**Background**

Firms that build inspection, survey and firefighting robots need a bare tracked chassis, driven by remote control, on which they mount their own equipment. Each firm serves different sites, so the equipment changes from order to order while the chassis stays the same. The vehicles work outdoors on rubble, mud and steep banks, and their operators carry only ordinary hand tools. The maker is a sheet-metal and machine shop that builds to order, some 40 vehicles a year. It has no press tools or moulds for this product, and will not buy any.

**Goals**

- Carry 300 kg of equipment, held by M6 screws, on fixing points whose centres spread over at least 1.0 m both ways.
- Reach 10 km/h on the level and turn on the spot.
- With the full payload, climb a 35 degree slope and a 300 mm step.
- Stand on that slope without power, yet be free to tow when the battery is flat.
- Run 4 hours on a charge at a mean draw of 3,200 W, from a 48 V battery.
- Supply the equipment with 48 V at 10 A and with 24 V and 12 V at 5 A each, and take its commands over CAN or serial.
- Stop both drives from a button on the vehicle, without relying on software.

**Constraints**

- At most 1.5 m wide, to pass site gates, 2.4 m long, to fit a trailer, and 850 mm high without equipment.
- Mass without equipment: 420 kg.
- IP65, and water 450 mm deep.
- Air up to 35 °C, in full sun.
- The battery and the drives must come out without cutting or unwelding anything.

# The design

## What the ground asks

At its target mass the laden vehicle weighs 720 kg. My own estimate comes out higher, at 780 kg, so I check both.

- **Slope:** 780 × 9.81 × sin 35° = 4.4 kN, or 2.2 kN per track. At the track's pitch radius of 149 mm that is 327 N m per sprocket (302 at 720 kg).
- **Turn on the spot:** with sideways friction taken as 0.7, 1,265 mm of track on the ground and 1,120 mm between tracks, each track pulls 0.7 × 7,650 × 1,265 / (4 × 1,120) = 1.5 kN, or 225 N m.
- **Equipment:** 300 kg on six brackets is 490 N each.

## Room for equipment above the tracks

1. **The hull spreads over the tracks.** A tub 890 mm wide lies between them, and sponsons widen it to 1,350 mm. A plain tub at the 1.5 m limit would be 1,090 mm wide. Brackets 158 mm across would then stand at most 932 mm apart, short of 1.0 m. On the sponsons they stand 1,156 mm apart, and 1,100 mm lengthwise. The tracks' lugs pass 35 mm below.
2. **Bulkheads and ribs stand under the brackets**, so the load does not rest on thin sheet.
3. **The skin is 1.5 mm steel.** The upper skin is DC01. Tub and nose corners, which can strike the ground, are S355, and the chin is 3 mm S355. The 300 mm step is higher than the belly, which clears 262 mm (259 under the skid plates). Floor ribs of 2 × 46 mm therefore carry a rock's push to three 50 mm square cross members.

## Two drives that leave the floor free

4. **One motor per track, lying lengthwise ahead of a right-angle reducer.** Motor, brake and encoder are 303 mm long. Two sets in line across the hull, with reducers as deep as these (152 mm), take 910 mm. Even a hull of the full permitted width would keep only about 160 mm of floor between them. Lengthwise, they leave room for a 500 mm electronics tray.
5. **Torque and speed.** The motor's 14.3 N m × 15 × 0.95 gives 204 N m rated, and 509 N m at 2.5 times that. The reducer allows 220 and 550. The slope's 327 N m is thus a short-time load. At 200 rpm, 13 teeth of 72 mm give 11.2 km/h.
6. **A spring-applied brake sits on each motor.** Its 32 N m × 15 = 480 N m is 1.6 times the holding torque at 720 kg and 1.5 times at 780 kg. Hand releases under the rear hatch free the vehicle for towing. A rope must hold it first, so at each end a 10 mm bar runs from the nearest cross member out through the hull and ends in a towing eye. The laden weight of 780 × 9.81 = 7.7 kN puts 7,650 / (10 × 22) = 35 MPa on the steel beside its hole. The front eye ends within the tracks' outline, so a step meets the tracks first. The rear one ends level with the tips of their lugs, 175 mm from the sprocket's axis, so a step taken in reverse can scrape it.
7. **The shaft has its own bearings.** Two 6208s in an aluminium housing take the track's pull, so the reducer carries little besides torque. The shaft is 42CrMo4. At peak torque, the 25 mm left between its two hub keyways sees 16 × 509,000 / (π × 25³) = 166 MPa. An 8 mm doubler takes the pull to rear wall, floor and cross member.

## Keeping the track on over rough ground

8. **Four sprung arms per side carry five pairs of road wheels.** Rigid wheels would be simpler, but one rock could then lift a whole side. The third and fourth pairs, 215 mm apart, share a rocker on the third arm. It splits the load evenly between them and saves a shock absorber on each side.
9. **The end springs are stiffer:** 100 N/mm against 30, because the track's pull also lifts the end arms.
10. **The idler's axle stands at 367 mm.** A 300 mm step meets the track below it, where the track can climb.
11. **A sprung idler takes up slack.** A fixed screw tensioner would leave the track loose whenever the arms rise. A screw sets the plunger, and the spring, compressed 75 mm at 59 N/mm, gives 4.4 kN.
12. **Side beams of two 3 mm plates carry the running gear.** Closed boxes stand behind the middle and front mounts to resist twist in turns. At the rear the shock leaves no room for a box, so a rib and a foot do the work.
13. **Wheels are PA6 discs turned from rod**, with aluminium hubs that hold the bearings. Moulding is ruled out.

## Sealed against water, yet cooled

14. **No cooling air is drawn in from outside.** Two membrane vents under the sponsons, at 543 mm, let warmed air out. Below 450 mm the hull has only seams, closed nuts and the shaft housings, each with a double-lip seal, an O-ring and bonded seals under its screws. The lowest lamp opening is at 536 mm.
15. **The skin sheds the heat.** Fans blow air over the motors onto it. An estimated loss of 640 W at 36 W/K raises the inside air by 18 K in shade. Foam panels keep that air off the battery.

## Power, cables and the stop button

16. **The battery holds 48 V × 300 Ah = 14.4 kWh**, or 4.5 hours at 3,200 W. It stands low, on rails between two cross members.
17. **Heavy current runs on 120 mm² cable** to a contactor, then through a 300 A fuse to each driver. Copper bars join posts that stand too close for cable lugs. Lamp leads run through grommets in the sponsons.
18. **The stop button has two contacts.** One cuts the coils of contactor and brakes, the other the drivers' enable.
19. **Outlets for 48, 24 and 12 V have different pin counts**, so their plugs cannot be swapped.

## Making 40 a year

- Hull, brackets, beam plates and arm plates: laser-cut, and folded where needed.
- Cross members, guides and sliders: sawn tube.
- Axles, hubs, pins, shafts and housings: turned; the drive shaft's seats are ground.
- Sprockets: laser-cut from 12 mm wear plate.
- Tensioner liners: printed in PA12, to suit each batch of tube.
- Bought: tracks, motors, reducers, brakes, encoders, shocks, battery, drivers, lamps, bearings and seals.
- Hull, beams and arms are powder-coated after welding, with threads and seats masked; pins are zinc plated.

## Order of assembly and service

1. Weld the hull, tap it and coat it. Weld, ream and coat arms and beams.
2. Build each drive on the bench, lower it through the rear hatch and swing it into place. Add shaft, housing and sprocket from outside.
3. Bolt on the inner beam halves with their tensioners, then fit arms, outer plates and wheels.
4. Run the idlers back, lever the tracks on and tension them.
5. Fit panel, lamps and electronics, then the battery through the middle hatch.
6. Close the hatches and screw on the brackets.

The drives come out the same way, once the electronics tray is out. The jacketed battery is 410 mm long in a 412 mm opening, whose centre lies 3 mm behind its own, so it must be shifted back 3 mm and lifted straight. At 95 kg it needs a hoist, for which it has two eyes in line with its middle; the handles, 40 mm ahead of that, would tilt it.

## Check against the brief

| Target | Verdict |
|---|---|
| Payload 300 kg | To be tested; a laden turn is estimated to bring the beams to 261 MPa, in S355. Moving the rear wheels back, as the slope asks, will raise that, so it has to be worked out anew |
| M6 fixing, 1.0 m spread | Met: 1,156 × 1,100 mm |
| 10 km/h | Met: 11.2 at rated motor speed |
| Turn on the spot | Met on peak torque, at the assumed friction |
| 35 degree slope | Torque met for short climbs; grip to be tested. Balance missed if the equipment's centre lies above the brackets; each 50 mm costs about a degree, by estimate. Rear wheels and sprockets must move back, within the 275 mm left in length; how far has to be worked out for the highest load, and costs mass and turning torque. The model below still lacks this move, and must not be released without it |
| 300 mm step, laden | Missed: 250 mm estimated, 300 empty. The move back has to be sized for this too, and a laden climb has to show that it is enough |
| Hold and tow | Torque met: 1.5 times, with hand release; grip to be tested. A rope on a towing eye must hold the vehicle before its brakes are released |
| 4 hours | Met with a new battery: 4.5 on nominal capacity, but only just over 4 if a tenth must stay in it. Once age takes it below 4 / 4.5 = 89% of its capacity, it misses 4: must it still last that long then? The buyer has to say; if so, it needs a larger battery, which adds mass |
| Outlets, CAN and serial | CAN and serial are wired to a 7-pin socket; taking commands from it, as from the radio, is to be tested once the main board is programmed. Outlets to be tested at full current in a hot hull. The 48 V and 24 V fuses are 15 and 7.5 A, as a fuse should carry no more than 75% of its rating for long (10 / 0.75 = 13.3; 5 / 0.75 = 6.7), and the 48 V socket and lead match |
| Stop button | Met by circuit; to be tested |
| 1.5 × 2.4 × 0.85 m | Met: 1,350 wide; about 2,125 long with the idler fully out; 759 high as it stands |
| 420 kg | Missed: about 480 estimated. Battery and tracks alone make 163. Can the buyer accept 60 kg or more over? A battery cut to just 4 hours would save only 95 × (1 − 4 / 4.5) = 11 kg |
| IP65, 450 mm water | To be tested |
| 35 °C in sun | To be tested; by estimate the inside air reaches 35 + 30 = 65 °C, so the ratings of all electrical parts in that air must be checked at that heat, and those of motors, brakes and encoders at 65 + 23 = 88 °C |
| Battery and drives removable | Met; the battery's steel case has (412 − 390) / 2 = 11 mm to spare at each end, its soft foam jacket 1 mm |

Weak spots that remain:

- Rated torque alone holds only about 21 degrees, so long steep climbs will make the drivers derate. Full rated power lasts about half an hour, by estimate. Before release the main board must be programmed, which isn't done yet, to apply the brakes as soon as an encoder shows a track gaining speed against its command or beyond it.
- After a full run in hot sun the battery must cool below 45 °C before it charges.
- A laden emergency stop can push the idler onto its stop and leave the track loose for a moment. Stops down the 35 degree slope, with nobody below, have to show that it stays on, as a thrown track brakes nothing. If it doesn't, the tensioner needs a stronger spring.

design.py (build123d, millimetres) builds the pieces and their assembly, and ends with product, the parts list, where each made piece names the folder of its shop programs. Its other words: bodies: what moves as one, the first standing still; joins: how the copies of a body hold; joints: a tree, each at 0 in the pose drawn; stops: copies that meet at the end of a range; loops: pins that close a linkage; couples: gears, screws, belts and cables; followers: pushed along until they touch; rolls: how it runs on the floor; springs: their two ends; cables: drawn only; order: each copy with the way it comes from, and how far; show: about six seconds of the product at work; along: threaded on before the wire is fixed; carries: the load of its use; yearly: how many are made in a year; spec: the ratings, loads, sizes and flows of such a product; drives: what moves each axis; tools: tool points with their payload. Part 1 of 4:

FILE: design.py
"""Tracked carrier. x points to the right, y forward from the rear wall, z up from the ground."""
import math
from itertools import accumulate, combinations

from build123d import *


# ---- hull
HALF_WIDTH, TUB_X, HULL_LENGTH = 675, 445, 1924
BELLY_Z, SPONSON_Z, SHOULDER_Z, DECK_Z = 262, 543, 655, 716
REAR_SWEEP, NOSE_SWEEP, GLACIS_Y = 51, 75, 1525
CHIN_X, CHIN_Y, CHIN_Z = 245, 1780, 395
SKIN = 1.5  # hull sheet
FLOOR_BEND, CHIN_T = 2.5, 3  # what can strike the ground is of S355, which needs a wider bend; the chin is a plate of its own
FLOOR_RIB_XS, FLOOR_RIB, LIMBER = (78, 234), (2, 46), 7  # ribs carry a rock under the belly to the cross members: half the laden weight dents the sheet between them by 0.7
SKID_X, SKID_SIZE, SKID_T = 335, (210, 150), 3  # under each reducer, from the outer rib to the wall
TOWING_EYE, TOWING_YS = (10, 40, 18), (-20, 1840)  # the bar's thickness and height, and its hole; where the holes are
FITTING = 2  # sheet of brackets and hood
CROSS_YS, CROSS, CROSS_WALL = (393, 790, 1356), 50, 2  # square tubes that carry the side beams
PAD_T, PAD_SIZE, PAD_Z = 12, (84, 108), 310
PAD_HOLES = ((0, 296), (-29, 350), (29, 350))
DOUBLER_T, DOUBLER_Y, DOUBLER_Z = 8, (SKIN, CROSS_YS[0] - CROSS / 2), (BELLY_Z + SKIN + FLOOR_BEND, 440)  # takes the track's pull to rear wall, floor and cross member
RAIL_X, RAIL_W, RAIL_T, RAIL_SLOT = 312, 40, 8, (280, 20)  # the battery's case spans the slot
BULKHEAD_SLOTS, BULKHEAD_SLOT_W = ((-320, 170), (-5, 140), (270, 270)), 60  # middle and length, in line with the grommets
SPONSON_HOLES = (((495, 622), 70), ((620, 603), 56))  # place and diameter; they lighten the frames on each side of the lamps' leads
GROMMET_HOLE, GROMMET_XS, GROMMET_Z, VENT_AT, VENT_HOLE = 30, (-200, -110, 100), 655, (465, 190), 12

# ---- deck
HATCH_YS, HATCH_SIZE = (370, 1070), (752, 480)
HATCH_SCREWS = [(x, s * 226) for s in (-1, 1) for x in (-248, 0, 248)] + [(s * 362, y) for s in (-1, 1) for y in (-146, 146)]
FORE_HATCH_Y, FORE_HATCH = 1706, (203, 312, 139)  # half widths at the ends and in the middle, half length
FORE_SCREWS = [(x, s * 125) for s in (-1, 1) for x in (-176, 0, 176)] + [(-290, 0), (290, 0)]
COAMING_T, COAMING_LUG = 8, 16  # a lug round each screw
COAMING_OUT, COAMING_IN, DECK_OPENING = 12, 22, 34  # set in from the hatch's edge
HATCH_LIP = 6.5
GASKET_T, LAMP_GASKET_T, LAMP_BOSS = 11, 5, (13, 3.5)  # closed-cell EPDM foam, squeezed to the height of coaming and boss
GASKET_SEAT = Pos(0, 0, COAMING_T + 0.6 - GASKET_T)  # gaskets stand at their free thickness, sunk into what squeezes them
BRACKET_X, BRACKET_YS, BRACKET_LENGTH, BRACKET_TOP = 578, (267, 817, 1367), 120, 759
BRACKET_SCREWS, BRACKET_FOOT = (132, 98), 79
BRIDGES, BRIDGE_SIZE, BRIDGE_FOOT, BRIDGE_SCREWS = ((0, 726), (-195, 1428), (195, 1428)), (106, 98, 39), 87, (148, 50)
LOW_BRIDGE_Y, LOW_BRIDGE_SIZE = 1434, (164, 86, 20)
NOSE_BRIDGE_Y, NOSE_BRIDGE_SIZE, NOSE_BRIDGE_TOP = 1875, (108, 48), 680
PLUG_X, PLUG_Y, PLUG_D, PLUG_HOLE = 138, 728, 52, 40

# ---- rear panel and lamps
PANEL_Z, PANEL_SIZE, PANEL_DEPTH, PANEL_HOLE = 614, (444, 130), 20, 22.3
SOCKETS, AERIAL_AT = [(x, -34) for x in (-176, -88, 0, 88)], (-176, 26)
SOCKET_PINS = {"Outlet 48 V": 3, "Outlet 24 V": 4, "Outlet 12 V": 5, "Capped socket": 7}  # the last is the host's, and the charging socket has 2: no plug fits another's socket
STOP_AT, METER_AT, CHARGE_AT, BUTTON_AT, METER_CUT = (-88, 26), (0, 26), (88, 26), (163, -3), (58.5, 28.5)
HOOD_X, HOOD_DEPTH, HOOD_TOP, HOOD_Z, HOOD_FLANGE = 280, 78, 716, (549, 688), 28
HOOD_SCREWS = [(s * 296, z) for s in (-1, 1) for z in (566, 646)]
POCKET_X, POCKET_ZS, POCKET_SIZE, POCKET_DEPTH, STRIP_SCREWS = 561, (618, 606), (122, 36), 20, 104
HEADLAMP_X, HEADLAMP_Z, HEADLAMP_SIZE, HEADLAMP_SCREWS, HEADLAMP_FLANGE = 331, 571, (104, 70), (132, 32), (158, 86)
NOSE_POINTS = [(s * x, z) for s in (-1, 1) for x, z in ((102, 562), (204, 530), (303, 490), (204, 450))] + [(102, 417)]
CLINCH_HOLE = {4: 5.4, 8: 10.5}  # self-clinching nuts

# ---- tracks and wheels; places are (y, z)
TRACK_X, TRACK_W, TRACK_LINKS, TRACK_BOW, CARCASS, CORD, LUG, HORN = 560, 180, 61, 640, 18, 12, 20, 28
TRACK_GIVE = 0.4  # the wheels sink into the rubber
SPROCKET, SPROCKET_R, SPROCKET_TIP, SPROCKET_T, TEETH = (128, 330), 137, 156, 12, 13
ROAD_Z, ROAD_YS, RAMP_AT, IDLER_AT, ROLLER_YS, ROLLER_Z = 113, (290, 563, 1020, 1235, 1555), (1685, 196), (1850, 367), (658, 1230), 399
DISCS = {"Road wheel": (150, 21, 47), "Ramp wheel": (130, 14, 43), "Idler": (200, 30, 68), "Return roller": (136, 20, 43)}  # diameter, holes, their radius
DISC_GAP, DISC_W, DISC_RIM, DISC_HUB, DISC_SINK, DISC_EDGE = 80, 38, 11, 60, (12, 6), 4
WHEEL_BEARING, AXLE_D = (17, 40, 17.5), 22  # 3203-2RS
WHEEL_HUB, HUB_FLANGE, HUB_GRIP, HUB_KNURL = 48, (54, 3), 0.05, 0.4  # the knurl bites deeper than wet nylon swells; the flange takes the horns' thrust
HUB_BORE, HUB_LIP, HUB_SEAT, HUB_MOUTH, AXLE_TAP = 36, 2, WHEEL_BEARING[1] - 0.02, 40.2, (24, 29)  # the seat is N7
WHEEL_CLIP, WHEEL_GROOVE = 1.75, (42.5, 1.85)  # DIN 472

# ---- side beams
BEAM_GAP, PLATE_T, BEAM_Y, BEAM_TOP, BEAM_NOSE_TOP = 62, 3, (288, 1745), 378, 403
BEAM_WAIST, BEAM_LOBE, HEEL_LENGTH = 257, 213, 62
LOBES = ((438, 478), (508, 552, 668, 702), (1028, 1068, 1190, 1228), (1485, 1527, 1640))
SPACERS, SPACER_D = ((393, 296), (543, 359), (860, 270), (1031, 352), (1455, 272), (1587, 315)), 20
BEAM_WINDOWS, BEAM_HOLE, COVER_WINDOWS = ((520, 324), (992, 324)), (1602, 272), (545, 655, 875, 985, 1095, 1205)
STRAP_AT, STRAP_SIZE, STRAP_SCREWS = (1442, 360), (52, 124), (20, 106)
BOX_SIZE, BOX_WALL, BOX_LENGTH, BOX_Z, RIB_T = (50, 100), 3, 112, 316, 4  # closed boxes lead the wheels' side loads into the middle and front pads
BOX_BORES, BOX_DRAIN = (18, 11), 6  # for the screws' heads and their shanks
FOOT_SIZE, FOOT_T = (PAD_SIZE[0], 30), 5  # the rear shock leaves no room for a box: a rib holds the first spacer along its length, on a foot under the two upper screws
BLOCK_T, BLOCK_ZS, SPANNER_GAP = 16, (258, 405), (40, 146)

# ---- tensioners: a screw sets a plunger, whose spring pushes the idler's slider; the screw's and the slider's travels are from the place as drawn
GUIDE, GUIDE_WALL, GUIDE_SLOTS, SLIDER, SLIDER_WALL, SLIDER_END = 60, 3, (12, 18, 46, 4, 25), 50, 2.5, 1872  # precision tube to EN 10305-5, its bead scarfed; slots: count, pitch, length, width, slant
LINER, LINER_BORE, LINER_COLLAR, LINER_LUG = 53.7, 50.5, 9, 0.9  # a greased nylon liner bears the slider and closes the guide's slots; it is printed to suit each batch of tube
WIPER, WIPER_GRIP, WIPER_T = 56, 0.6, 3
NIPPLE_Y, NIPPLE_NUT, DRAIN_Y, GUIDE_HOLE, GREASE_WAY = 1715, (10, 5), 1448, 6.5, (6, 0.4)  # both are under the guide; the grease way's width and depth
JACK_Z, JACK_LENGTH, JACK_PITCH, TENSION, TAKE_UP = 389, 130, 2, (-84, 22), (-2, 34)  # the slider takes up the 62 mm of track that all arms at bump set free
PLUNGER_HEAD, PLUNGER_STEM, PLUNGER_BORE, PLUNGER_PIN, PIN_INSET, SEAT_T = (50.2, 16), (43, 60), 28, 8, 10, 8
# 59 N/mm and 4.4 kN, for 2.4 kN in the track: more than the 2.0 kN with which it holds the laden vehicle on 35 degrees, so the idler stays out in reverse and downhill
TAKE_UP_D, TAKE_UP_WIRE, TAKE_UP_COILS, TAKE_UP_FREE = 43, 8.5, 22, 317
TAKE_UP_GRADE = "oil-tempered SiCr wire, EN 10270-2 FDSiCr, 1700 MPa"  # the spring works at every bump, so it is shot-peened and preset

# ---- suspension
PIVOT_Z, PIVOT_YS, PIVOT_D, BUSH_D, BUSH_FLANGE, HUB_D = 293, (460, 680, 1203, 1659), 20, 23, 1.5, 32
PIN_D = PIVOT_D - 0.04  # runs in the bushes
ARM_W, ARM_T, ARM_DEPTH, WEB_T, ROCKER_W, BOGIE_RISE = 58, 4, 38, 3, 46, 49
ARM_SHIFTS, AXLE_BOSS = (10, 0, 0, 0), 34  # the rear arm's box lies ahead of its axle
SHOCK_PINS, ANCHOR_ZS = ((124, 14), (120, 0), (120, 0), (120, 0)), (363, 331, 326, 329)
SHOCK_PIN_D, SHOCK_PIN_PLAY, SHOCK_PIN_CENTRE, EYE_BUSH = 12, 0.03, (5, 2), 16  # the lower pin bears in both of the arm's plates, which are reamed in line; a drift sits in its centre holes
EYE_CLIP, CLIP_GROOVE, CLIP_PLAY = (10, 20, 1.2), 1.25, 0.35  # DIN 6799, one inside each plate; the play allows for the weld's shrinkage and the powder
SLEEVE_BORE, EYE_PLAY = 8.4, (0.1, 0.6)  # the upper eye turns on a sleeve that its screw clamps; play across and along
SHOCK_LENGTH, SHOCK_TRAVEL, SHOCK_SEATS, PISTON = 185, (-12, 42), (24, 152), (78, 86)  # as they stand under the empty vehicle
SHOCKS = {"Shock": (49, 8.5, 100, 1050), "Light shock": (37, 5.5, 30, 120)}  # spring's diameter, wire, N/mm, preload; the end arms also bear the track's pull
ARM_SHOCKS = ("Shock", "Light shock", "Light shock", "Shock")
ROCK, ROCK_PLAY, ROCKER_WEB, ROCKER_DEPTH = (-24, 40), 1, (48, 100), 36
STOP_LEVER, STOP_SIZE, STOP_LUG = 64, (20, 8), 26  # each leg of the rocker lands flat on a bar that is welded into the bogie arm
FRONT_WEBS, REAR_WEBS = ((30, 228), (30, 190), (30, 100), (30, 190)), ((134, 228), (148, 194), None, (146, 188))

# ---- drives; the shaft's steps are distances from the vehicle's middle
BEVEL_RATIO, HELICAL_RATIO, MOTOR_NM, MOTOR_RPM, GEAR_LOSS = 3.75, 4, 14.3, 3000, 0.95
RATIO = BEVEL_RATIO * HELICAL_RATIO
REDUCER_HALF, REDUCER_OFFSET, REDUCER_NOSE = 76, 70, 97
MOTOR_FLANGE, MOTOR_SCREWS, MOTOR_LENGTH, BRAKE_D, BRAKE_LENGTH, BRAKE_PCD, BRAKE_BORE = 150, 132, 220, 148, 54.9, 132, 25  # a straight driver passes the brake to the flange's screws
ENCODER_SHAFT, ENCODER_GRIP = (8, 18), 0.02  # the motor's tail behind the brake, and the press fit of the encoder's hub on it
BRAKE_NM = 32  # 1.6 times what holds the laden vehicle on 35 degrees, and 480 N m at the reducer's output, under its peak rating
SHAFT_D, SEAT_D, COLLAR_D, THREAD_D = 35, 40.01, 48, 24  # the seats are k5
SHAFT_END = SHAFT_D - 0.02  # slides into the reducer
SHAFT_STEPS = (345, 445, 466, 494, 531, 578, 605)
TAPER_D, TAPER, HUB_X = 38, 0.1, 533  # the nut draws the hub up a 1:10 taper
KEYS, KEY_W, KEY_H, KEY_SINK, KEY_CORNER = ((392, 80), (555.5, 40)), 10, 8, 5, 0.5  # DIN 6885; the hub has two, opposite each other
DRIVE_BEARING, SEAL = (40, 80, 18), (40, 62, 7)  # 6208 and DIN 3760
HOUSING_D, HOUSING_FLANGE, HOUSING_SPIGOT, HOUSING_PCD, HOUSING_END = 92, (130, 12), 88, 108, 528
HOUSING_PLAY, END_FLOAT, BEARING_SLEEVE = 0.015, 0.2, (79.8, 70, 27.9)  # the outer rings stand still, a sleeve apart, and slide in an H7 bore
O_RING, O_GROOVE, BONDED_SEAL = (120, 2), (2.7, 1.5), (8.7, 14, 1)  # the ring runs outside the screws, whose heads have seals of their own
MOTOR_SHAFT, MOTOR_PILOT, BEVEL_D, BEVEL_FACE, HELICAL_FACE, RELEASE_LEVER = (22, 45), 110, 82, 14, (-48, -16), 115
BOSS_D, BOSS_LENGTH, SPIDER_T, SPROCKET_PCD, HUB_WASHER, SPLIT_PIN_X = 56, 46, 12, 126, (25, 44, 4), 598

# ---- electrics
BATTERY_SIZE, BATTERY_SCREW_Y = (590, 390, 330), 165
JACKET_T, HAND_ROOM = 10, (60, 140)  # foil-faced foam keeps the hull's warm air off the pack, which is open to the shaded belly alone
TRAY_SIZE, TRAY_T, TRAY_Z, TRAY_FOOT, TRAY_SCREWS, TRAY_PAD = (500, 330), 3, 448, 32, (2 * FLOOR_RIB_XS[1], 370), (28, 8)  # the pads stand on the outer floor ribs
FAN_AT, FAN_SIZE, FAN_SCREWS, FAN_BORE, FAN_HUB, FAN_FLANGE = (-70, -74), (120, 38), 105, 115.6, 54, 132  # (y, z) on the tray's side flanges
BOARD_AT, BOARD_SIZE, BOARD_HOLES, BOARD_CORNER, BOARD_T, STANDOFF = (160, 85), (150, 110), (140, 100), 3, 1.6, 10
BOARD_PLUGS = {"supply": (-56, 44), "stop": (-37, 44), "contactor": (-10, 44), "right brake": (15, 44), "left brake": (38, 44), **{f"lamp {k + 1}": (68, 36 - 10 * k) for k in range(6)},
               "right fan": (68, -25), "left fan": (68, -34), "drivers": (-44, -47), "host": (-23, -47), "receiver": (-2, -47), "left encoder": (18, -47), "right encoder": (40, -47)}
POWER_PINS, POWER_PITCH, POWER_PEG = {"supply": 2, "stop": 4, "contactor": 6, "right brake": 3, "left brake": 5}, 3.96, (-1.5, 3.4, 1.45)  # JST VH, shrouded; the peg's place from pin 1, and its hole
UNIT_FOOT, DRIVER_H, CONTACTOR_H, FUSE_H, AUX_H, CONVERTER_H, RECEIVER_H, POST_H = 4, 62, 62, 62, 30, 32, 18, 20
POST_COLLAR, BUS_BAR, BAR_PITCH, BAR_HOLE = 4, (25, 5), 50, 9  # copper bars join the posts that stand too close for two cable lugs
DRIVER_POSTS, CONTACTOR_POSTS, AUX_POSTS = [(-35, 45), (35, 45), (-40, -45), (0, -45), (40, -45)], [(0, 17), (0, -17)], [(-18, 12), (18, 12)]
FUSE_POSTS = [(x + dx, y) for x in (-35, 35) for dx, y in ((0, 22), (-16, -22), (16, -22))]  # plus, then minus: from the battery, to the right and to the left driver
DRIVER_PLUGS, COIL_PLUG, PLUG_H = [(0, 45), (0, 20), (-70, 10), (70, 10)], (22, 0), 8
AUX_TAPS, CONVERTER_PLUGS = [(x, -12) for x in (-21, -7, 7, 21)], [(-25, 22), (25, 22), (25, -22)]
ANTENNA_PLUGS, ANTENNA_T, LAMP_PLUG = [(0, 16), (0, -16)], 2, (10, 14)
UNITS = {  # on the tray: places, screws
    "Motor driver": (((-135, -85), (135, -85)), [(s * 100, t * 50) for s in (-1, 1) for t in (-1, 1)]),
    "Contactor": (((-186, 121),), [(-39, 0), (39, 0)]),
    "Fuse holder": (((-151, 32),), [(-73, 0), (73, 0)]),
    "Blade fuse block": (((-95, 120),), [(-35, 0), (35, 0)]),
    "Converter 24 V": (((-20, 35),), [(-42, 0), (42, 0)]),
    "Converter 12 V": (((0, 120),), [(-42, 0), (42, 0)]),
    "Radio receiver": (((66, 70),), [(0, -32), (0, 32)]),
}

SIDES = (1, -1)
UP = (Align.CENTER, Align.CENTER, Align.MIN)
DOWN = (Align.CENTER, Align.CENTER, Align.MAX)
X, Y, Z = Vector(1, 0, 0), Vector(0, 1, 0), Vector(0, 0, 1)


def facing(origin, way):
    """A frame whose z points along way, with its x level, or square to y where way is steep."""
    way = Vector(way).normalized()
    return Plane(origin, x_dir=Y if abs(way.X) > 0.99 else Y.cross(way) if abs(way.Z) > 0.5 else Z.cross(way), z_dir=way)


def polar(r, degrees):
    return r * math.cos(math.radians(degrees)), r * math.sin(math.radians(degrees))


def grid(w, h):
    return [(s * w / 2, t * h / 2) for s in (-1, 1) for t in (-1, 1)]


def box_outline(w, h):
    return [(-w / 2, -h / 2), (w / 2, -h / 2), (w / 2, h / 2), (-w / 2, h / 2)]


def other_side(points):
    return [(-p[0], *p[1:]) for p in points]


def sides_of(points):
    return list(zip(points, [*points[1:], points[0]]))


# ---- sheet metal
def folded(panels, t, out, radius=None):
    """A sheet t thick on flat panels, bent with an inner radius of t, or the one given, wherever two share an edge.
    A panel is a list of corners (x, y, z), or (x, y, z, radius); the metal lies toward out of the first."""
    inner = radius or t
    rounds = [(Vector(*p[:3]), p[3]) for panel in panels for p in panel if len(tuple(p)) == 4]
    panels = [[Vector(*tuple(p)[:3]) for p in panel] for panel in panels]

    def normal(corners):
        return sum((a.cross(b) for a, b in sides_of(corners)), Vector()).normalized()

    def shared(first, second):
        for a, b in sides_of(first):
            way = (b - a).normalized()
            for c, d in sides_of(second):
                low, high = sorted((p - a).dot(way) for p in (c, d))
                if max((p - a).cross(way).length for p in (c, d)) < 1e-6 and min(high, (b - a).length) - max(low, 0) > 1:
                    return a, way, (d - c).dot(way) > 0

    def set_back(corners, origin, inward):
        kept = []
        for a, b in sides_of(corners):
            da, db = (a - origin).dot(inward), (b - origin).dot(inward)
            kept += [a] * (da > 0) + ([a + (b - a) * (da / (da - db))] if da * db < 0 else [])
        return kept

    if normal(panels[0]).dot(Vector(out)) < 0:
        panels[0].reverse()
    bends = []
    for i, j in combinations(range(len(panels)), 2):
        if edge := shared(panels[i], panels[j]):
            if edge[2]:
                panels[j].reverse()
            bends.append((i, j, *edge[:2]))
    normals, arcs = [normal(p) for p in panels], []
    for i, j, start, way in bends:
        angle, inward, onward = normals[i].get_angle(normals[j]), normals[i].cross(way), way.cross(normals[j])
        convex = onward.dot(normals[i]) < 0
        back = (inner if convex else inner + t) * math.tan(math.radians(angle / 2))
        panels[i], panels[j] = set_back(panels[i], start + inward * back, inward), set_back(panels[j], start + onward * back, onward)
        arcs.append((i, j, start + inward * back, start + onward * back, way, angle, convex))
    solids = []
    for corners, n in zip(panels, normals):
        face = Face(Wire.make_polygon(corners))
        for place, r in rounds:
            if found := [v for v in face.vertices() if (Vector(v) - place).length < 1e-6]:
                face = face.fillet_2d(r, found)
        solids.append(Solid.extrude(face, n * t))
    for i, j, a, b, way, angle, convex in arcs:
        spans = [[(p - o).dot(way) for p in panels[k] if (p - o).cross(way).length < 1e-6] for k, o in ((i, a), (j, b))]
        low, high, n = a + way * max(map(min, spans)), a + way * min(map(max, spans)), normals[i]
        section = Face(Wire.make_polygon([low, high, high + n * t, low + n * t]))
        solids.append(Solid.revolve(section, angle, Axis(a + n * (-inner if convex else inner + t), way if convex else -way)))
    return solids[0].fuse(*solids[1:]).clean() if bends else solids[0]


def run_of(section, length, corner=0):
    """Panels along y on the legs of a section of (x, z) points; the free corners may be rounded."""
    ends = [(corner,) * (bool(corner) and k in (0, len(section) - 1)) for k in range(len(section))]
    return [[(a[0], -length / 2, a[1], *ra), (b[0], -length / 2, b[1], *rb), (b[0], length / 2, b[1], *rb), (a[0], length / 2, a[1], *ra)]
            for a, b, ra, rb in zip(section, section[1:], ends, ends[1:])]


def tray_of(outline, z, rise, gap=0.25):
    """Panels of a floor at z with a wall on each edge, which stops short of the corners by gap."""
    floor, walls = [Vector(x, y, z) for x, y in outline], []
    for a, b in sides_of(floor):
        step = (b - a).normalized() * gap
        walls.append([a + step, b - step, b - step + Z * rise, a + step + Z * rise])
    return [floor, *walls]


def set_in(outline, by):
    """A convex outline with each edge moved inward."""
    corners, moved = [Vector(*p) for p in outline], []
    for before, corner, after in zip(corners[-1:] + corners, corners, corners[1:] + corners[:1]):
        a, b = Z.cross(corner - before).normalized(), Z.cross(after - corner).normalized()
        moved.append(tuple(corner + (a + b) * (by / (1 + a.dot(b))))[:2])
    return moved


def pierce(seats, d, depth=12):
    """Round holes through a sheet, at frames that lie on it."""
    return Compound([(seat.location if isinstance(seat, Plane) else seat) * Solid.make_cylinder(d / 2, depth, Plane((0, 0, -depth / 2))) for seat in seats])


# ---- the hull's inner corners, on the right side
WALL_X, EDGE_X, REAR_Y, FRONT_Y = TUB_X - SKIN, HALF_WIDTH - SKIN, SKIN, HULL_LENGTH - SKIN
FLOOR_Z, LEDGE_Z, EDGE_Z, ROOF_Z = BELLY_Z + SKIN, SPONSON_Z + SKIN, SHOULDER_Z - SKIN, DECK_Z - SKIN
GLACIS_FALL, SHOULDER_FALL = (ROOF_Z - EDGE_Z) / (FRONT_Y - NOSE_SWEEP - GLACIS_Y), (ROOF_Z - EDGE_Z) / (EDGE_X - WALL_X)
DECK_REAR, DECK_FRONT = (WALL_X, REAR_Y, ROOF_Z), (WALL_X, GLACIS_Y, ROOF_Z)
EDGE_REAR, EDGE_FRONT = (EDGE_X, REAR_Y + REAR_SWEEP, EDGE_Z), (EDGE_X, FRONT_Y - NOSE_SWEEP, EDGE_Z)
LEDGE_REAR, LEDGE_FRONT = (*EDGE_REAR[:2], LEDGE_Z), (*EDGE_FRONT[:2], LEDGE_Z)
WAIST_REAR, WAIST_FRONT = (WALL_X, REAR_Y, LEDGE_Z), (WALL_X, FRONT_Y, LEDGE_Z)
BELLY_REAR, BELLY_FRONT = (WALL_X, REAR_Y, FLOOR_Z), (WALL_X, CHIN_Y, FLOOR_Z)
BROW, CHIN_TOP, CHIN_FOOT = (WALL_X, FRONT_Y, ROOF_Z - GLACIS_FALL * (FRONT_Y - GLACIS_Y)), (CHIN_X, FRONT_Y, CHIN_Z), (CHIN_X, CHIN_Y, FLOOR_Z)
CROSS_Z, BEAM_IN, BEAM_OUT = FLOOR_Z + CROSS / 2, -BEAM_GAP / 2 - PLATE_T, BEAM_GAP / 2 + PLATE_T


def whole(half):
    return [*half, *other_side(half)[::-1]]


def on_shoulder(side, y):
    seat = facing((side * BRACKET_X, y, ROOF_Z - SHOULDER_FALL * (BRACKET_X - WALL_X)), (side * SHOULDER_FALL, 0, 1))
    return seat.offset(SKIN)


def on_glacis(y):
    return facing((0, y, ROOF_Z - GLACIS_FALL * (y - GLACIS_Y)), (0, GLACIS_FALL, 1)).offset(SKIN)


def on_cheek(side, front):
    """The middle of a strip lamp's window, on the sheet's inner face."""
    way, y, sweep = (1, FRONT_Y, NOSE_SWEEP) if front else (-1, REAR_Y, REAR_SWEEP)
    slope = sweep / (EDGE_X - WALL_X)
    return facing((side * POCKET_X, y - way * slope * (POCKET_X - WALL_X), POCKET_ZS[front]), (side * slope, way, 0))


def spots(frame, points, z=0):
    frame = frame.location if isinstance(frame, Plane) else frame
    return [frame * Pos(x, y, z) for x, y in points]


DECK, REAR_WALL, NOSE = Plane.XY.offset(DECK_Z), facing((0, 0, 0), -Y), facing((0, HULL_LENGTH, 0), Y)
PANEL = facing((0, REAR_Y + PANEL_DEPTH, PANEL_Z), -Y)
HATCHES, FORE_SEAT = [Pos(0, y, DECK_Z) for y in HATCH_YS], on_glacis(FORE_HATCH_Y).location
HATCH_OUTLINE = box_outline(*HATCH_SIZE)
FORE_OUTLINE = [(s * x, s * y) for s in SIDES for x, y in ((FORE_HATCH[0], -FORE_HATCH[2]), (FORE_HATCH[1], 0), (FORE_HATCH[0], FORE_HATCH[2]))]
SHOULDERS = [on_shoulder(side, y) for side in SIDES for y in BRACKET_YS]
BRACKET_SEATS = [spot for seat in SHOULDERS for spot in spots(seat, grid(*BRACKET_SCREWS))]
BRIDGE_SEATS = [spot for x, y in BRIDGES for spot in spots(Pos(x, y, DECK_Z), grid(*BRIDGE_SCREWS))]
HOOD_SEATS, NOSE_SEATS = spots(REAR_WALL, HOOD_SCREWS), spots(NOSE, other_side(NOSE_POINTS))
HEADLAMPS = spots(NOSE, [(-side * HEADLAMP_X, HEADLAMP_Z) for side in SIDES])
HEADLAMP_SEATS = [spot for lamp in HEADLAMPS for spot in spots(lamp, grid(*HEADLAMP_SCREWS))]
CHEEKS = [on_cheek(side, front) for front in (0, 1) for side in SIDES]
STRIP_HOLES, STRIP_LEAD = [(s * STRIP_SCREWS / 2, 0) for s in SIDES], 14
HOUSING_HOLES = [polar(HOUSING_PCD / 2, 60 * k) for k in range(6)]
PLUG_SEATS = spots(DECK, [(side * PLUG_X, PLUG_Y) for side in SIDES])
LAMP_WAY = (POCKET_X, POCKET_ZS[1])
SPONSON_SECTION = [(WALL_X, LEDGE_Z), (EDGE_X - 6, LEDGE_Z), (EDGE_X, LEDGE_Z + 6), (EDGE_X, EDGE_Z), (WALL_X, ROOF_Z)]


# ---- hull
def make_tub():
    wall = [BELLY_REAR, BELLY_FRONT, WAIST_FRONT, WAIST_REAR]
    with BuildPart() as tub:
        add(folded([whole([BELLY_REAR, BELLY_FRONT]), wall, other_side(wall)], SKIN, -Z, FLOOR_BEND))
        with BuildSketch(Plane.YZ):
            with Locations(SPROCKET):
                Circle(HOUSING_SPIGOT / 2 + 0.25)
                with Locations(HOUSING_HOLES):
                    Circle(4.5)
        extrude(amount=HALF_WIDTH, both=True, mode=Mode.SUBTRACT)
        with Locations([(side * TUB_X, y, CROSS_Z - SKIN) for side in SIDES for y in CROSS_YS]):
            Box(6 * SKIN, CROSS + 0.4, CROSS + 2 * SKIN + 0.4, mode=Mode.SUBTRACT)  # the cross members pass through the bend
    return tub.part


def make_sponson(side):
    lap = SKIN / (EDGE_X - WALL_X)
    ledge = [(TUB_X, REAR_Y + lap * REAR_SWEEP, LEDGE_Z), LEDGE_REAR, LEDGE_FRONT, (TUB_X, FRONT_Y - lap * NOSE_SWEEP, LEDGE_Z)]
    with BuildPart() as sponson:
        add(folded([ledge, [LEDGE_REAR, LEDGE_FRONT, EDGE_FRONT, EDGE_REAR]], SKIN, -Z))
        add(pierce([Pos(*VENT_AT, SPONSON_Z)], VENT_HOLE), mode=Mode.SUBTRACT)
        if side < 0:
            mirror(about=Plane.YZ, mode=Mode.REPLACE)
    return sponson.part


def make_right_sponson():
    return make_sponson(1)


def make_left_sponson():
    return make_sponson(-1)


def make_deck():
    shoulder = [DECK_REAR, EDGE_REAR, EDGE_FRONT, DECK_FRONT]
    with BuildPart() as deck:
        add(folded([whole([DECK_REAR, DECK_FRONT]), shoulder, other_side(shoulder)], SKIN, Z))
        with BuildSketch(DECK):
            with Locations([(0, y) for y in HATCH_YS]):
                RectangleRounded(*(v - 2 * DECK_OPENING for v in HATCH_SIZE), 4)
        extrude(amount=-2 * SKIN, mode=Mode.SUBTRACT)
        add(pierce(BRACKET_SEATS + BRIDGE_SEATS, CLINCH_HOLE[8]), mode=Mode.SUBTRACT)
        add(pierce(PLUG_SEATS, PLUG_HOLE), mode=Mode.SUBTRACT)
    return deck.part


def make_glacis():
    with BuildPart() as glacis:
        add(folded([whole([DECK_FRONT, EDGE_FRONT, BROW])], SKIN, Z))
        with BuildSketch(on_glacis(FORE_HATCH_Y)) as opening:
            Polygon(*set_in(FORE_OUTLINE, DECK_OPENING), align=None)
            fillet(opening.vertices(), 4)
        extrude(amount=-2 * SKIN, mode=Mode.SUBTRACT)
    return glacis.part


def make_rear_wall():
    cheek = [WAIST_REAR, LEDGE_REAR, EDGE_REAR, DECK_REAR]
    with BuildPart() as wall:
        add(folded([whole([BELLY_REAR, DECK_REAR]), cheek, other_side(cheek)], SKIN, -Y))
        with BuildSketch(*CHEEKS[:2]):
            RectangleRounded(*POCKET_SIZE, 1)
        extrude(amount=2 * SKIN, mode=Mode.SUBTRACT)
        with BuildSketch(REAR_WALL), Locations((0, PANEL_Z)):
            RectangleRounded(*PANEL_SIZE, 1)
        extrude(amount=-2 * SKIN, mode=Mode.SUBTRACT)
        add(pierce(HOOD_SEATS, CLINCH_HOLE[8]), mode=Mode.SUBTRACT)
        with Locations((0, 0, FLOOR_Z)):
            Box(TOWING_EYE[0] + 0.4, 4 * SKIN, 2 * (TOWING_EYE[1] + 0.1), mode=Mode.SUBTRACT)  # the towing eye's bar passes through
    return wall.part


def make_nose():
    cheek = [WAIST_FRONT, LEDGE_FRONT, EDGE_FRONT, BROW]
    with BuildPart() as nose:
        add(folded([whole([CHIN_TOP, WAIST_FRONT, BROW]), cheek, other_side(cheek)], SKIN, Y))
        with BuildSketch(*CHEEKS[2:]):
            RectangleRounded(*POCKET_SIZE, 1)
        extrude(amount=2 * SKIN, mode=Mode.SUBTRACT)
        with BuildSketch(*map(Plane, HEADLAMPS)):
            RectangleRounded(*HEADLAMP_SIZE, 2)
        extrude(amount=-2 * SKIN, mode=Mode.SUBTRACT)
        add(pierce(HEADLAMP_SEATS, 9), mode=Mode.SUBTRACT)
        add(pierce(NOSE_SEATS, CLINCH_HOLE[8]), mode=Mode.SUBTRACT)
    return nose.part


def make_chin():
    with BuildPart() as chin:
        add(folded([whole([CHIN_TOP, CHIN_FOOT])], CHIN_T, Y))
        with Locations((0, CHIN_Y, FLOOR_Z)):
            Box(TOWING_EYE[0] + 0.4, 3 * TOWING_EYE[1], 2 * (TOWING_EYE[1] + 0.1), mode=Mode.SUBTRACT)  # the towing eye's bar passes through
    return chin.part


def make_nose_corner(side):
    with BuildPart() as corner:
        add(folded([[WAIST_FRONT, CHIN_TOP, CHIN_FOOT], [WAIST_FRONT, CHIN_FOOT, BELLY_FRONT]], SKIN, Y, FLOOR_BEND))
        if side < 0:
            mirror(about=Plane.YZ, mode=Mode.REPLACE)
    return corner.part


def make_right_nose_corner():
    return make_nose_corner(1)


def make_left_nose_corner():
    return make_nose_corner(-1)


def make_cross_member():
    with BuildPart() as tube:
        with BuildSketch(Plane.YZ):
            RectangleRounded(CROSS, CROSS, 2 * CROSS_WALL)
            RectangleRounded(CROSS - 2 * CROSS_WALL, CROSS - 2 * CROSS_WALL, CROSS_WALL, mode=Mode.SUBTRACT)
        extrude(amount=TRACK_X + BEAM_IN - PAD_T, both=True)
    return tube.part


FLOOR_BAYS = list(zip([REAR_Y, *(y + CROSS / 2 for y in CROSS_YS)], [*(y - CROSS / 2 for y in CROSS_YS), CHIN_Y]))


def make_floor_rib(k):
    """The front one ends on the chin; the corners let the seams and any water pass."""
    (rear, front), (t, high) = FLOOR_BAYS[k], FLOOR_RIB
    length, rake = front - rear, high * (FRONT_Y - CHIN_Y) / (CHIN_Z - FLOOR_Z) * (front == CHIN_Y)
    with BuildPart() as rib:
        with BuildSketch():
            Polygon((0, 0), (length, 0), (length + rake, high), (0, high), align=None)
            with Locations((0, 0), (length, 0)):
                Circle(LIMBER, mode=Mode.SUBTRACT)
        extrude(amount=t / 2, both=True)
    return rib.part


def make_rear_floor_rib():
    return make_floor_rib(0)


def make_middle_floor_rib():
    return make_floor_rib(1)


def make_battery_floor_rib():
    return make_floor_rib(2)


def make_front_floor_rib():
    return make_floor_rib(3)


def make_towing_eye(root, eye):
    """A bar that stands on the floor and runs from a cross member out through the hull."""
    (t, high, hole), length = TOWING_EYE, abs(eye - root)
    with BuildPart() as bar:
        with BuildSketch():
            with Locations((length / 2, high / 2)):
                Rectangle(length, high)
            with Locations((length, high / 2)):
                Circle(high / 2)
                Circle(hole / 2, mode=Mode.SUBTRACT)
            Circle(LIMBER, mode=Mode.SUBTRACT)
        extrude(amount=t / 2, both=True)
    return bar.part


def make_rear_towing_eye():
    return make_towing_eye(FLOOR_BAYS[0][1], TOWING_YS[0])


def make_front_towing_eye():
    return make_towing_eye(FLOOR_BAYS[3][0], TOWING_YS[1])


def make_skid_plate():
    with BuildPart() as skid:
        with BuildSketch():
            RectangleRounded(*SKID_SIZE, 20)
        extrude(amount=-SKID_T)
    return skid.part


def make_mount_pad():
    with BuildPart() as pad:
        with BuildSketch() as plate:
            (wide, high), narrow = (size / 2 for size in PAD_SIZE), CROSS / 2 + 5
            Polygon(*whole([(narrow, -high), (narrow, 0), (wide, high / 2), (wide, high)]), align=None)
            fillet(plate.vertices(), 8)
            with Locations([(y, z - PAD_Z) for y, z in PAD_HOLES]):
                Circle(5, mode=Mode.SUBTRACT)  # M10
        extrude(amount=PAD_T / 2, both=True)
    return pad.part


def make_bulkhead():
    foot = CROSS_Z + CROSS / 2
    with BuildPart() as bulkhead:
        with BuildSketch() as plate:
            Polygon(*whole([(WALL_X, foot), *SPONSON_SECTION]), align=None)
            with Locations([(side * 202, foot + 160) for side in SIDES]):
                RectangleRounded(350, 240, 60, mode=Mode.SUBTRACT)
            with Locations(whole([LAMP_WAY]) + [(x, GROMMET_Z) for x in GROMMET_XS]):
                Circle(GROMMET_HOLE / 2, mode=Mode.SUBTRACT)
            for x, length in BULKHEAD_SLOTS:
                with Locations((x, GROMMET_Z)):
                    SlotOverall(length, BULKHEAD_SLOT_W, mode=Mode.SUBTRACT)
            for place, d in SPONSON_HOLES:
                with Locations(whole([place])):
                    Circle(d / 2, mode=Mode.SUBTRACT)
        extrude(amount=SKIN / 2, both=True)
    return bulkhead.part


def make_sponson_rib():
    """Stands under a rear shoulder bracket, as the bulkheads do under the others."""
    with BuildPart() as rib:
        with BuildSketch():
            Polygon(*SPONSON_SECTION, align=None)
            for place, d in ((LAMP_WAY, GROMMET_HOLE), *SPONSON_HOLES):
                with Locations(place):
                    Circle(d / 2, mode=Mode.SUBTRACT)
        extrude(amount=SKIN / 2, both=True)
    return rib.part


def make_drive_doubler():
    with BuildPart() as doubler:
        with BuildSketch() as plate:
            (rear, front), (low, high) = ([end - middle for end in ends] for ends, middle in zip((DOUBLER_Y, DOUBLER_Z), SPROCKET))
            Polygon((rear, low), (front, low), (front, 0), (HOUSING_FLANGE[0] / 2 + 15, high), (rear, high), align=None)
            fillet(plate.vertices(), 4)
            Circle(HOUSING_SPIGOT / 2 + 0.25, mode=Mode.SUBTRACT)
            with Locations(HOUSING_HOLES):
                Circle(4.5, mode=Mode.SUBTRACT)
        extrude(amount=DOUBLER_T / 2, both=True)
    return doubler.part


RAIL_Y, RAIL_Z, RAIL_LENGTH = sum(CROSS_YS[1:]) / 2, CROSS_Z + CROSS / 2, CROSS_YS[2] - CROSS_YS[1] - 12


def make_battery_rail():
    with BuildPart() as rail:
        with BuildSketch():
            RectangleRounded(RAIL_W, RAIL_LENGTH, 3)
            SlotOverall(*RAIL_SLOT, rotation=90, mode=Mode.SUBTRACT)
            with Locations([(0, s * BATTERY_SCREW_Y) for s in SIDES]):
                Circle(4, mode=Mode.SUBTRACT)  # M8
        extrude(amount=RAIL_T)
    return rail.part


def make_tray_pad():
    with BuildPart() as pad:
        with BuildSketch():
            RectangleRounded(TRAY_PAD[0], TRAY_PAD[0], 4)
            Circle(3, mode=Mode.SUBTRACT)  # M6
        extrude(amount=TRAY_PAD[1])
    return pad.part


def make_panel_tray():
    with BuildPart() as tray:
        add(folded(tray_of(box_outline(*PANEL_SIZE), 0, PANEL_DEPTH), SKIN, -Z))
        with BuildSketch():
            with Locations(*SOCKETS, AERIAL_AT, STOP_AT, CHARGE_AT, BUTTON_AT):
                Circle(PANEL_HOLE / 2)
            with Locations(METER_AT):
                RectangleRounded(*METER_CUT, 0.5)
        extrude(amount=-SKIN, mode=Mode.SUBTRACT)
    return tray.part


def make_lamp_pocket():
    with BuildPart() as pocket:
        add(folded(tray_of(box_outline(*POCKET_SIZE), 0, POCKET_DEPTH), SKIN, -Z))
        add(pierce(spots(Plane.XY, STRIP_HOLES), CLINCH_HOLE[4]), mode=Mode.SUBTRACT)
        add(pierce([Plane.XY], STRIP_LEAD), mode=Mode.SUBTRACT)
    return pocket.part


# ---- hatches and deck fittings
def make_rim(outline, outer, inner, t, screws=()):
    """A hatch is screwed hard onto its coaming; the gasket lies inside the screws, whose holes the deck closes."""
    with BuildPart() as rim:
        with BuildSketch() as ring:
            Polygon(*set_in(outline, outer), align=None)
            fillet(ring.vertices(), 4)
            for place in screws:
                with Locations(place):
                    Circle(COAMING_LUG / 2)
                    Circle(3, mode=Mode.SUBTRACT)  # M6
        extrude(amount=t)
        with BuildSketch() as opening:
            Polygon(*set_in(outline, inner), align=None)
            fillet(opening.vertices(), 4)
        extrude(amount=t, mode=Mode.SUBTRACT)
    return rim.part


def make_coaming():
    return make_rim(HATCH_OUTLINE, COAMING_OUT, COAMING_IN, COAMING_T, HATCH_SCREWS)


def make_fore_coaming():
    return make_rim(FORE_OUTLINE, COAMING_OUT, COAMING_IN, COAMING_T, FORE_SCREWS)


def make_gasket():
    return make_rim(HATCH_OUTLINE, COAMING_IN + 0.5, DECK_OPENING, GASKET_T)


def make_fore_gasket():
    return make_rim(FORE_OUTLINE, COAMING_IN + 0.5, DECK_OPENING, GASKET_T)


def make_lid(outline, screws, gap):
    with BuildPart() as lid:
        add(folded(tray_of(set_in(outline, SKIN), 0, -HATCH_LIP, gap), SKIN, Z))
        add(pierce(spots(Plane.XY, screws), 7), mode=Mode.SUBTRACT)
    return lid.part


def make_hatch():
    return make_lid(HATCH_OUTLINE, HATCH_SCREWS, 0.25)


def make_fore_hatch():
    return make_lid(FORE_OUTLINE, FORE_SCREWS, SKIN)


def make_shoulder_bracket():
    """Level on top, with feet on the shoulder's slope and a lip at each end."""
    top, inner, outer, half = BRACKET_TOP - FITTING - SHOULDERS[0].origin.Z, -39, 51, BRACKET_LENGTH / 2
    feet = [(x, -x * SHOULDER_FALL) for x in (2 - BRACKET_FOOT, -49, outer, BRACKET_FOOT - 2)]
    lean = math.degrees(math.atan2(inner - feet[1][0], top - feet[1][1]))
    lips = [[(inner + 0.4, y, top), (outer - 0.4, y, top), (outer - 0.4, y, top - 40), (inner - 4, y, top - 29)] for y in (FITTING - half, half - FITTING)]
    with BuildPart() as bracket:
        legs = run_of([*feet[:2], (inner, top), (outer, top), *feet[2:]], BRACKET_LENGTH, 6)
        lid = [(x, y, top) for x, y in ((inner, FITTING - half), (outer, FITTING - half), (outer, half - FITTING), (inner, half - FITTING))]
        add(folded([lid, legs[1], legs[3], legs[0], legs[4], *lips], FITTING, Z))
        with BuildSketch(Plane.XY.offset(top)), Locations(((inner + outer) / 2, 0)):
            with GridLocations(0, 36, 1, 2):
                SlotOverall(70, 12)
            with GridLocations(50, 84, 2, 2):
                Circle(3.3)
        extrude(amount=FITTING, mode=Mode.SUBTRACT)
        with BuildSketch(facing((outer, 0, top - 44), X)), GridLocations(35, 0, 3, 1):
            SlotOverall(68, 15, rotation=90)
        extrude(amount=FITTING, mode=Mode.SUBTRACT)
        with BuildSketch(Plane(((inner + feet[1][0]) / 2, 0, (top + feet[1][1]) / 2), x_dir=Y, z_dir=(-1, 0, math.tan(math.radians(lean))))), GridLocations(27, 0, 4, 1):
            SlotOverall(40, 13, rotation=90)
        extrude(amount=FITTING, mode=Mode.SUBTRACT)
        for y in (-half, half - FITTING):
            with BuildSketch(Plane.XZ.offset(-y)):
                with Locations([(x, top - 12) for x in (-24, 28)]):
                    Circle(5)
                with Locations((4, top - 27)):
                    SlotOverall(80, 7, rotation=-6.5)
            extrude(amount=-FITTING, mode=Mode.SUBTRACT)
        add(pierce(spots(facing((0, 0, 0), (SHOULDER_FALL, 0, 1)), grid(*BRACKET_SCREWS)), 9), mode=Mode.SUBTRACT)
    return bracket.part


def bridge_top(slot, holes):
    """The slot and four holes that equipment is screwed to."""
    with BuildSketch() as top:
        SlotOverall(slot, 12)
        with GridLocations(*holes, 2, 2):
            Circle(3.3)
    return top.sketch


def make_bridge_bracket():
    (w, length, h), x = BRIDGE_SIZE, BRIDGE_SIZE[0] / 2 - FITTING
    with BuildPart() as bridge:
        add(folded(run_of(whole([(-BRIDGE_FOOT, 0), (-x, 0), (-x, h - FITTING)]), length, 12), FITTING, Z))
        extrude(Pos(0, 0, h) * bridge_top(w - 26, (60, 60)), amount=-FITTING, mode=Mode.SUBTRACT)
        add(pierce(spots(Plane.XY, grid(*BRIDGE_SCREWS)), 9), mode=Mode.SUBTRACT)
    return bridge.part


def make_low_bridge():
    (w, length, h), x = LOW_BRIDGE_SIZE, LOW_BRIDGE_SIZE[0] / 2 - FITTING
    with BuildPart() as bridge:
        add(folded(run_of(whole([(-x, 0), (-x, h - FITTING)]), length), FITTING, -X))
        extrude(Pos(0, 0, h) * bridge_top(w - 30, (110, 54)), amount=-FITTING, mode=Mode.SUBTRACT)
    return bridge.part


def make_nose_bridge():
    (w, length), top = NOSE_BRIDGE_SIZE, NOSE_BRIDGE_TOP - FITTING - on_glacis(NOSE_BRIDGE_Y).origin.Z
    x, y = w / 2 - FITTING, length / 2
    leg = [(x, -y, top), (x, y, top), (x, y, -y * GLACIS_FALL), (x, -y, y * GLACIS_FALL)]
    with BuildPart() as bridge:
        add(folded([whole(leg[:2]), leg, other_side(leg)], FITTING, Z))
        extrude(Pos(0, 0, top) * bridge_top(w - 26, (60, 30)), amount=FITTING, mode=Mode.SUBTRACT)
        with BuildSketch(Plane.YZ), Locations([(s * 12, top - 13) for s in SIDES]):
            Circle(4.5)
        extrude(amount=w, both=True, mode=Mode.SUBTRACT)
    return bridge.part


def make_hood():
    x, y, top, (low, high), chin = HOOD_X - FITTING, FITTING - HOOD_DEPTH, HOOD_TOP - FITTING, HOOD_Z, 579
    face = whole([(x, y, top), (x, y, chin), (x - 44, y, chin, 14), (x - 44, y, top - 46, 2)])
    visor = whole([(x - 0.4, y, top), (x - 0.4, y + 25, top)])
    cheek = [(x, y, top), (x, y + 25, top), (x, 0, high), (x, 0, low), (x, -35, low), (x, y, chin)]
    flange = [(x, 0, high), (HOOD_X + HOOD_FLANGE, 0, high, 8), (HOOD_X + HOOD_FLANGE, 0, low, 8), (x, 0, low)]
    with BuildPart() as hood:
        add(folded([face, visor, cheek, other_side(cheek), flange, other_side(flange)], FITTING, -Y))
        with BuildSketch(Plane.YZ), Locations([(-41, 677 - 45 * k) for k in range(3)]):
            SlotOverall(58, 12, rotation=-33)
        extrude(amount=HOOD_X, both=True, mode=Mode.SUBTRACT)
        add(pierce(spots(REAR_WALL, [(122 * k, top - 21) for k in (-1, 0, 1)], HOOD_DEPTH) + HOOD_SEATS, 9), mode=Mode.SUBTRACT)
    return hood.part

def make_headlamp_strip():
    with BuildPart() as strip:
        with BuildSketch() as plate:
            Rectangle(HEADLAMP_SCREWS[0] - HEADLAMP_SIZE[0], HEADLAMP_SIZE[1])
            fillet(plate.vertices().group_by(Axis.X)[-1], 8)
            with GridLocations(0, HEADLAMP_SCREWS[1], 1, 2):
                Circle(4.5, mode=Mode.SUBTRACT)
        extrude(amount=FITTING)
    return strip.part


def make_headlamp_gasket():
    with BuildPart() as gasket:
        with BuildSketch():
            RectangleRounded(*HEADLAMP_FLANGE, 12)
            RectangleRounded(*HEADLAMP_SIZE, 3, mode=Mode.SUBTRACT)
            with GridLocations(*HEADLAMP_SCREWS, 2, 2):
                Circle(LAMP_BOSS[0] / 2 + 0.25, mode=Mode.SUBTRACT)
        extrude(amount=LAMP_GASKET_T)
    return gasket.part


# ---- suspension layout, in (y, z)
BOGIE_AT, BOGIE_HALF = (sum(ROAD_YS[2:4]) / 2, ROAD_Z + BOGIE_RISE), (ROAD_YS[3] - ROAD_YS[2]) / 2
PIVOTS = [(y, PIVOT_Z) for y in PIVOT_YS]
ARM_TIPS = [(ROAD_YS[0], ROAD_Z), (ROAD_YS[1], ROAD_Z), BOGIE_AT, (ROAD_YS[4], ROAD_Z)]
ARM_LENGTHS = [math.dist(a, b) for a, b in zip(PIVOTS, ARM_TIPS)]


def across(x, place, toward=(1, 0)):
    """A frame on an axis across the vehicle."""
    return Plane((x, *place), x_dir=(0, *toward), z_dir=X)


def arm_frame(x, k):
    """x runs down the arm from its pivot, and y toward its front."""
    return across(x, PIVOTS[k], (ARM_TIPS[k][0] - PIVOT_YS[k], ARM_TIPS[k][1] - PIVOT_Z))


EYES = [tuple(arm_frame(0, k).from_local_coords(pin))[1:] for k, pin in enumerate(SHOCK_PINS)]
ANCHORS = [(y - math.sqrt(SHOCK_LENGTH ** 2 - (top - z) ** 2), top) for (y, z), top in zip(EYES, ANCHOR_ZS)]
STATIONS = [("Road wheel", (y, ROAD_Z)) for y in ROAD_YS] + [("Ramp wheel", RAMP_AT), ("Idler", IDLER_AT)] + [("Return roller", (y, ROLLER_Z)) for y in ROLLER_YS]


def swing(k, travel):
    """How far arm k swings up when its shock absorber closes by travel."""
    a, b = math.dist(PIVOTS[k], ANCHORS[k]), math.dist(PIVOTS[k], EYES[k])
    before, after = (math.acos((a * a + b * b - c * c) / (2 * a * b)) for c in (SHOCK_LENGTH, SHOCK_LENGTH - travel))
    return round(math.degrees(before - after), 2)


# ---- side beams
STRAP_HOLES = [(STRAP_AT[0] + y, STRAP_AT[1] + z) for y, z in grid(*STRAP_SCREWS)]
(STRAP_REAR, STRAP_FRONT), STRAP_TOP = (STRAP_AT[0] - s * STRAP_SIZE[0] / 2 for s in SIDES), STRAP_AT[1] + STRAP_SIZE[1] / 2
BEAM_HEEL, RIB_W = ((BEAM_Y[0], 305), (317, BEAM_LOBE)), BEAM_GAP - RIB_T
MOUNTS = [(cross + y, z) for cross in CROSS_YS for y, z in PAD_HOLES if (cross + y, z) not in SPACERS]
RIB_YS = [cross - s * (BOX_LENGTH + RIB_T) / 2 for cross in CROSS_YS[1:] for s in SIDES][:-1]  # the thrust block closes the last end
BLOCK_BACK = CROSS_YS[2] + BOX_LENGTH / 2
BLOCK_FRONT = BLOCK_BACK + BLOCK_T
GUIDE_X, GUIDE_Z, GUIDE_LENGTH = TRACK_X - (BEAM_GAP - GUIDE) / 2, BEAM_NOSE_TOP - GUIDE / 2, BEAM_Y[1] - LINER_COLLAR - BLOCK_FRONT
GUIDE_Y = BLOCK_FRONT + GUIDE_LENGTH / 2
GUIDE_HOLES = [(0, y - GUIDE_Y) for y in (NIPPLE_Y, DRAIN_Y)]
PLUNGER_Y = BLOCK_FRONT - TENSION[0]
SLIDER_Y, SPRING_Y = PLUNGER_Y + PLUNGER_HEAD[1] - TAKE_UP[0], PLUNGER_Y + PLUNGER_HEAD[1] + PLUNGER_STEM[1]
SEAT_Y = IDLER_AT[0] - AXLE_D / 2 - 1 - SEAT_T


def make_side_plate(inner):
    """The outer plate's holes are the wider, since it goes on over a weldment."""
    (rear, front), (a, b, c, d) = BEAM_Y, LOBES
    lower = [*BEAM_HEEL, (a[0], BEAM_LOBE), (a[1], BEAM_WAIST)]
    for lobe in (b, c, d):
        lower += zip(lobe, (BEAM_WAIST, BEAM_LOBE, BEAM_LOBE, BEAM_WAIST))
    tab = [(STRAP_FRONT, BEAM_NOSE_TOP), (STRAP_FRONT, STRAP_TOP), (STRAP_REAR, STRAP_TOP)]
    upper = [(front - 10, 300), (front, 335), (front, BEAM_NOSE_TOP), *([(STRAP_REAR, BEAM_NOSE_TOP)] if inner else tab), (STRAP_REAR, BEAM_TOP), (rear, BEAM_TOP)]
    rollers = [(y, ROLLER_Z) for y in ROLLER_YS]
    holes = [(rollers, AXLE_D + 0.2), (SPACERS, 10.5), (MOUNTS, 11)] if inner else [(rollers, AXLE_D + 3), (SPACERS, 11), (STRAP_HOLES, 7.5), ([BEAM_HOLE], 10)]
    with BuildPart() as plate:
        with BuildSketch() as shape:
            Polygon(*lower, *upper, align=None)
            fillet(shape.vertices(), 4)
            with Locations([(y, z - 20) for y, z in rollers]):
                SlotCenterToCenter(40, 44, rotation=90)  # ears for the return rollers
            for places, hole in [(PIVOTS, 12.5), (ANCHORS, SLEEVE_BORE if inner else 9), *holes]:
                with Locations(places):
                    Circle(hole / 2, mode=Mode.SUBTRACT)
            with Locations(BEAM_WINDOWS):
                RectangleRounded(26, 36, 2, mode=Mode.SUBTRACT)
        extrude(amount=PLATE_T / 2, both=True)
    return plate.part


def make_outer_plate():
    return make_side_plate(False)


def make_inner_plate():
    return make_side_plate(True)


def make_beam_cover():
    with BuildPart() as cover:
        with BuildSketch():
            with Locations((0, (BEAM_Y[0] + BLOCK_BACK) / 2)):
                RectangleRounded(BEAM_GAP, BLOCK_BACK - BEAM_Y[0], 1)
            with Locations([(0, y) for y in COVER_WINDOWS]):
                RectangleRounded(30, 58, 6, mode=Mode.SUBTRACT)
            with Locations((0, BLOCK_BACK)):
                RectangleRounded(SPANNER_GAP[0] + RIB_T, 2 * SPANNER_GAP[1], 6, mode=Mode.SUBTRACT)  # the last window runs on under the tension screw's head
        extrude(amount=-PLATE_T)
    return cover.part


def tube_section(size, wall):
    with BuildSketch() as section:
        RectangleRounded(*size, 2 * wall)
        RectangleRounded(*(side - 2 * wall for side in size), wall, mode=Mode.SUBTRACT)
    return section.sketch


BOX_HOLES = [(y, z - BOX_Z) for y, z in PAD_HOLES]


def make_mount_box():
    """The mount screws go in through its outer wall and clamp its inner wall."""
    with BuildPart() as box:
        extrude(Plane.XZ * tube_section(BOX_SIZE, BOX_WALL), amount=BOX_LENGTH / 2, both=True)
        for way, hole in zip(SIDES, BOX_BORES):
            with BuildSketch(Plane.YZ), Locations(BOX_HOLES):
                Circle(hole / 2)
            extrude(amount=way * BOX_SIZE[0], mode=Mode.SUBTRACT)
        Cylinder(BOX_DRAIN / 2, BOX_SIZE[1], align=DOWN, mode=Mode.SUBTRACT)
    return box.part


def make_box_rib():
    with BuildPart() as rib:
        with BuildSketch():
            RectangleRounded(RIB_W, BOX_SIZE[1] + 2 * RIB_T, 1)
        extrude(amount=RIB_T / 2, both=True)
    return rib.part


FOOT_Z, MOUNT_RIB_ZS = PAD_HOLES[1][1], (SPACERS[0][1] + SPACER_D / 2, BEAM_TOP - PLATE_T)


def make_mount_foot():
    with BuildPart() as foot:
        with BuildSketch():
            RectangleRounded(*FOOT_SIZE, 4)
            with Locations([(y, 0) for y, _ in PAD_HOLES[1:]]):
                Circle(BOX_BORES[1] / 2, mode=Mode.SUBTRACT)
        extrude(amount=FOOT_T / 2, both=True)
    return foot.part


def make_mount_rib():
    """It is welded to the first spacer, the inner plate, the foot and the cover; its origin is level with the foot."""
    low, high = MOUNT_RIB_ZS
    with BuildPart() as rib:
        with BuildSketch():
            with Locations((0, (low + high) / 2 - FOOT_Z)):
                RectangleRounded(RIB_W, high - low, 1)
            with Locations((RIB_W / 2, 0)):
                RectangleRounded(2 * FOOT_T, FOOT_SIZE[1] + 1, 0.5, mode=Mode.SUBTRACT)
        extrude(amount=RIB_T / 2, both=True)
    return rib.part


def make_strap_backing():
    """Welded round the guide tube and a spacer, it ties the outer plate to the thrust block."""
    with BuildPart() as backing:
        with BuildSketch():
            with Locations((STRAP_AT[0], (BLOCK_ZS[0] + STRAP_TOP) / 2)):
                RectangleRounded(STRAP_SIZE[0], STRAP_TOP - BLOCK_ZS[0], 4)
            with Locations(SPACERS[4]):
                Circle(SPACER_D / 2 + 5)
                Circle(SPACER_D / 2 + 0.1, mode=Mode.SUBTRACT)
            with Locations((BLOCK_FRONT + GUIDE / 2, GUIDE_Z)):
                RectangleRounded(GUIDE, GUIDE, 0.5, mode=Mode.SUBTRACT)
            with Locations(ANCHORS[3]):
                Circle(15, mode=Mode.SUBTRACT)  # lets the front shock's eye pass
            with Locations(STRAP_HOLES):
                Circle(3, mode=Mode.SUBTRACT)  # M6
        extrude(amount=RIB_T / 2, both=True)
    return backing.part


def make_guide_tube():
    count, pitch, length, width, slant = GUIDE_SLOTS
    with BuildPart() as guide:
        extrude(Plane.XZ * tube_section((GUIDE, GUIDE), GUIDE_WALL), amount=GUIDE_LENGTH / 2, both=True)
        with BuildSketch(), GridLocations(0, pitch, 1, count):
            SlotOverall(length, width, rotation=slant)
        extrude(amount=GUIDE, mode=Mode.SUBTRACT)
        with Locations(GUIDE_HOLES):
            Cylinder(GUIDE_HOLE / 2, GUIDE, align=DOWN, mode=Mode.SUBTRACT)
    return guide.part


WIPER_Y = (GUIDE_LENGTH + LINER_COLLAR) / 2
